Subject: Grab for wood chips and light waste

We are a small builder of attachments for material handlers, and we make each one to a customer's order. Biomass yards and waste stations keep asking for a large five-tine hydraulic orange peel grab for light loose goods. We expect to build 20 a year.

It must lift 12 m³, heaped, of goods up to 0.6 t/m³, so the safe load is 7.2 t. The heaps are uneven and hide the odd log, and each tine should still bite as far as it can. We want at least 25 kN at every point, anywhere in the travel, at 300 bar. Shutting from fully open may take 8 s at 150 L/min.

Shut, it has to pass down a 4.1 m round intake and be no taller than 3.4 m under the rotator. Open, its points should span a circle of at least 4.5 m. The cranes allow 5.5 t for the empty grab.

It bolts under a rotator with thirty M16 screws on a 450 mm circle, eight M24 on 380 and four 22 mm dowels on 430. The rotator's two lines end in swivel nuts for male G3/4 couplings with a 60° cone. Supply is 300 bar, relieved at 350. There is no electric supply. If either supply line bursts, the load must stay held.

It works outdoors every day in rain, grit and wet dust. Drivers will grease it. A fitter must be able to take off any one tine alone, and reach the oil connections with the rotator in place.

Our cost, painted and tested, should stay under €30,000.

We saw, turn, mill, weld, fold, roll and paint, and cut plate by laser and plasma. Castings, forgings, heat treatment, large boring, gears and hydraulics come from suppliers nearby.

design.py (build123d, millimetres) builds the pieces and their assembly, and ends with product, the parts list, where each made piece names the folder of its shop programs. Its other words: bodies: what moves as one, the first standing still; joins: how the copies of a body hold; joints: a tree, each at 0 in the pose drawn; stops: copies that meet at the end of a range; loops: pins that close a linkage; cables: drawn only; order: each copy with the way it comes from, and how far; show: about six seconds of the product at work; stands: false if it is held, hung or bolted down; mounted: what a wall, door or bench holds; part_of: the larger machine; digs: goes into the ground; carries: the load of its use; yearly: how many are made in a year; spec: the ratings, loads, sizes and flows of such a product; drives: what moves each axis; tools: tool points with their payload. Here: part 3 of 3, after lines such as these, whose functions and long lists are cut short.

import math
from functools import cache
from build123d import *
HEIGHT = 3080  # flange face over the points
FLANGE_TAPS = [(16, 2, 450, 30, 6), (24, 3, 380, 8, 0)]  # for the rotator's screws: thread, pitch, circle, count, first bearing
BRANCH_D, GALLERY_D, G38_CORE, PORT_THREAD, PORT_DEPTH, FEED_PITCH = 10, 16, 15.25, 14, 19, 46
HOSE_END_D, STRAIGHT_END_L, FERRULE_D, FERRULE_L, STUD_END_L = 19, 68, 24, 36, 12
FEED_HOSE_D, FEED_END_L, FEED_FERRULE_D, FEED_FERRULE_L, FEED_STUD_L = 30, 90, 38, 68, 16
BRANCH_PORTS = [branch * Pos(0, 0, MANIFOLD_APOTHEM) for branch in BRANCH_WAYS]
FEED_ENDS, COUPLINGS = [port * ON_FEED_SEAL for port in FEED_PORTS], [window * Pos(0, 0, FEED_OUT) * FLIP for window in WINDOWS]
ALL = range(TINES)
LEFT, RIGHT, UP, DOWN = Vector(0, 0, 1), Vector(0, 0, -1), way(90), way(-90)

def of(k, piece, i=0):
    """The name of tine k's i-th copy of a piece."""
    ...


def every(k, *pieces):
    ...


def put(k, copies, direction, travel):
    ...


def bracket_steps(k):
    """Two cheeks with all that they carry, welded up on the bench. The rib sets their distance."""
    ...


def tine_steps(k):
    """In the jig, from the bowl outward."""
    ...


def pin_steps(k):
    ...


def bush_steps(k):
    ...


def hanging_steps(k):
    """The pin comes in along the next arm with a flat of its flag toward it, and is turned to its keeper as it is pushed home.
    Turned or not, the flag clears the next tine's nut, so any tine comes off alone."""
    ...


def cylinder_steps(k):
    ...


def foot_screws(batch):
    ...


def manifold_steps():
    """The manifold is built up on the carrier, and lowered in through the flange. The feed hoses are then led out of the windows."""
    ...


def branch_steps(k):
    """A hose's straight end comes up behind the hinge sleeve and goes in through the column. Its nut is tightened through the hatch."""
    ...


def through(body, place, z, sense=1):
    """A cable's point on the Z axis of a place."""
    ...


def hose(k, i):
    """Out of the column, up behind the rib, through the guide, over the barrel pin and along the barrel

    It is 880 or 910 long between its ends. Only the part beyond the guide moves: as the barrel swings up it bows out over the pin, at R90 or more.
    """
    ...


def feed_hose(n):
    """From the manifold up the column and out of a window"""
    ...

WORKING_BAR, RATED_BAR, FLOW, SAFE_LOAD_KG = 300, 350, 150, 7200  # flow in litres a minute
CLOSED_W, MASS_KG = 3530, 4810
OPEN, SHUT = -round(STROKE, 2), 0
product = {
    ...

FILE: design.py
    # Supply: oil at 300 bar from the carrier, through the rotator; the valve relieves at 350. The grab has no electrics.
    # Closing, 150 L/min, 7 s: feed hose 1, the manifold's upper chamber, five branch hoses, five holding valves, the piston sides.
    # Opening, 100 L/min, 5.5 s: feed hose 2, the lower chamber, five branch hoses, five holding valves, the rod sides; 196 L/min return.
    # In each valve either line pilots open the other's cartridge, which meters the oil that returns, so neither the tines' weight nor the load runs ahead.
    # Stop: the carrier's spring-centred valve. Each holding valve then traps both sides of its ram, also if a feed or branch hose bursts;
    # an open grab's tines put 82 bar on it. Nobody stands under the tines, and they are serviced shut.
    # Hoses: ISO 18752, 420 bar. Feeds DN19, least bend radius 120; branches DN10, least bend radius 65.
    "cables": [hose(k, i) for k in ALL for i in (0, 1)] + [feed_hose(n) for n in (0, 1)],
    # The weldments are bored and painted before the bushes go in. A hose's two ends come with it, not one by one
    "order": [{"put": ["Column-1"]}, *[step for k in ALL for step in bracket_steps(k)], put(0, "Flange-1", UP, 60), put(0, "Bottom plate-1", DOWN, 100),
              *[step for steps in (tine_steps, pin_steps, bush_steps) for k in ALL for step in steps(k)], *manifold_steps(),
              *[step for k in ALL for step in branch_steps(k)], put(0, "Hatch cover-1", DOWN, 40), foot_screws(2),
              *[step for steps in (hanging_steps, cylinder_steps) for k in ALL for step in steps(k)]],
    "show": [{"move": {f"ram {k + 1}": OPEN for k in ALL}, "seconds": 2.5},
             {"move": {f"ram {k + 1}": round(OPEN * share) for k, share in enumerate((0.2, 0.35, 0.15, 0.3, 0.25))}, "seconds": 2.5},
             {"move": {f"ram {k + 1}": SHUT for k in ALL}, "seconds": 1}],
    "carries": [{"on": [of(k, "Tip plate") for k in ALL], "newtons": round(SAFE_LOAD_KG * 9.81)}],
    "stands": False,
    "mounted": ["Flange-1"],
    "part_of": "material handler",
    "digs": [copy for k in ALL for copy in every(k, "Tip plate", "Side plate left", "Side plate right", "Lower back strip")],
    "spec": {"size": [CLOSED_W, None, HEIGHT], "grams": MASS_KG * 1000,
             "mates": [["Flange-1", f"PCD {circle}"] for _, _, circle, _, _ in FLANGE_TAPS],
             "loads": [{"in": "Manifold-1", "bar": RATED_BAR}],
             "flows": [{"of": "oil", "bar": WORKING_BAR, "bore": BRANCH_D, "in": through("head", feed, FEED_END_L - FEED_FERRULE_L / 2)[1],
                        "out": through("head", port, STRAIGHT_END_L - FERRULE_L / 2)[1]} for feed, port in zip(FEED_ENDS, BRANCH_PORTS)]},
}
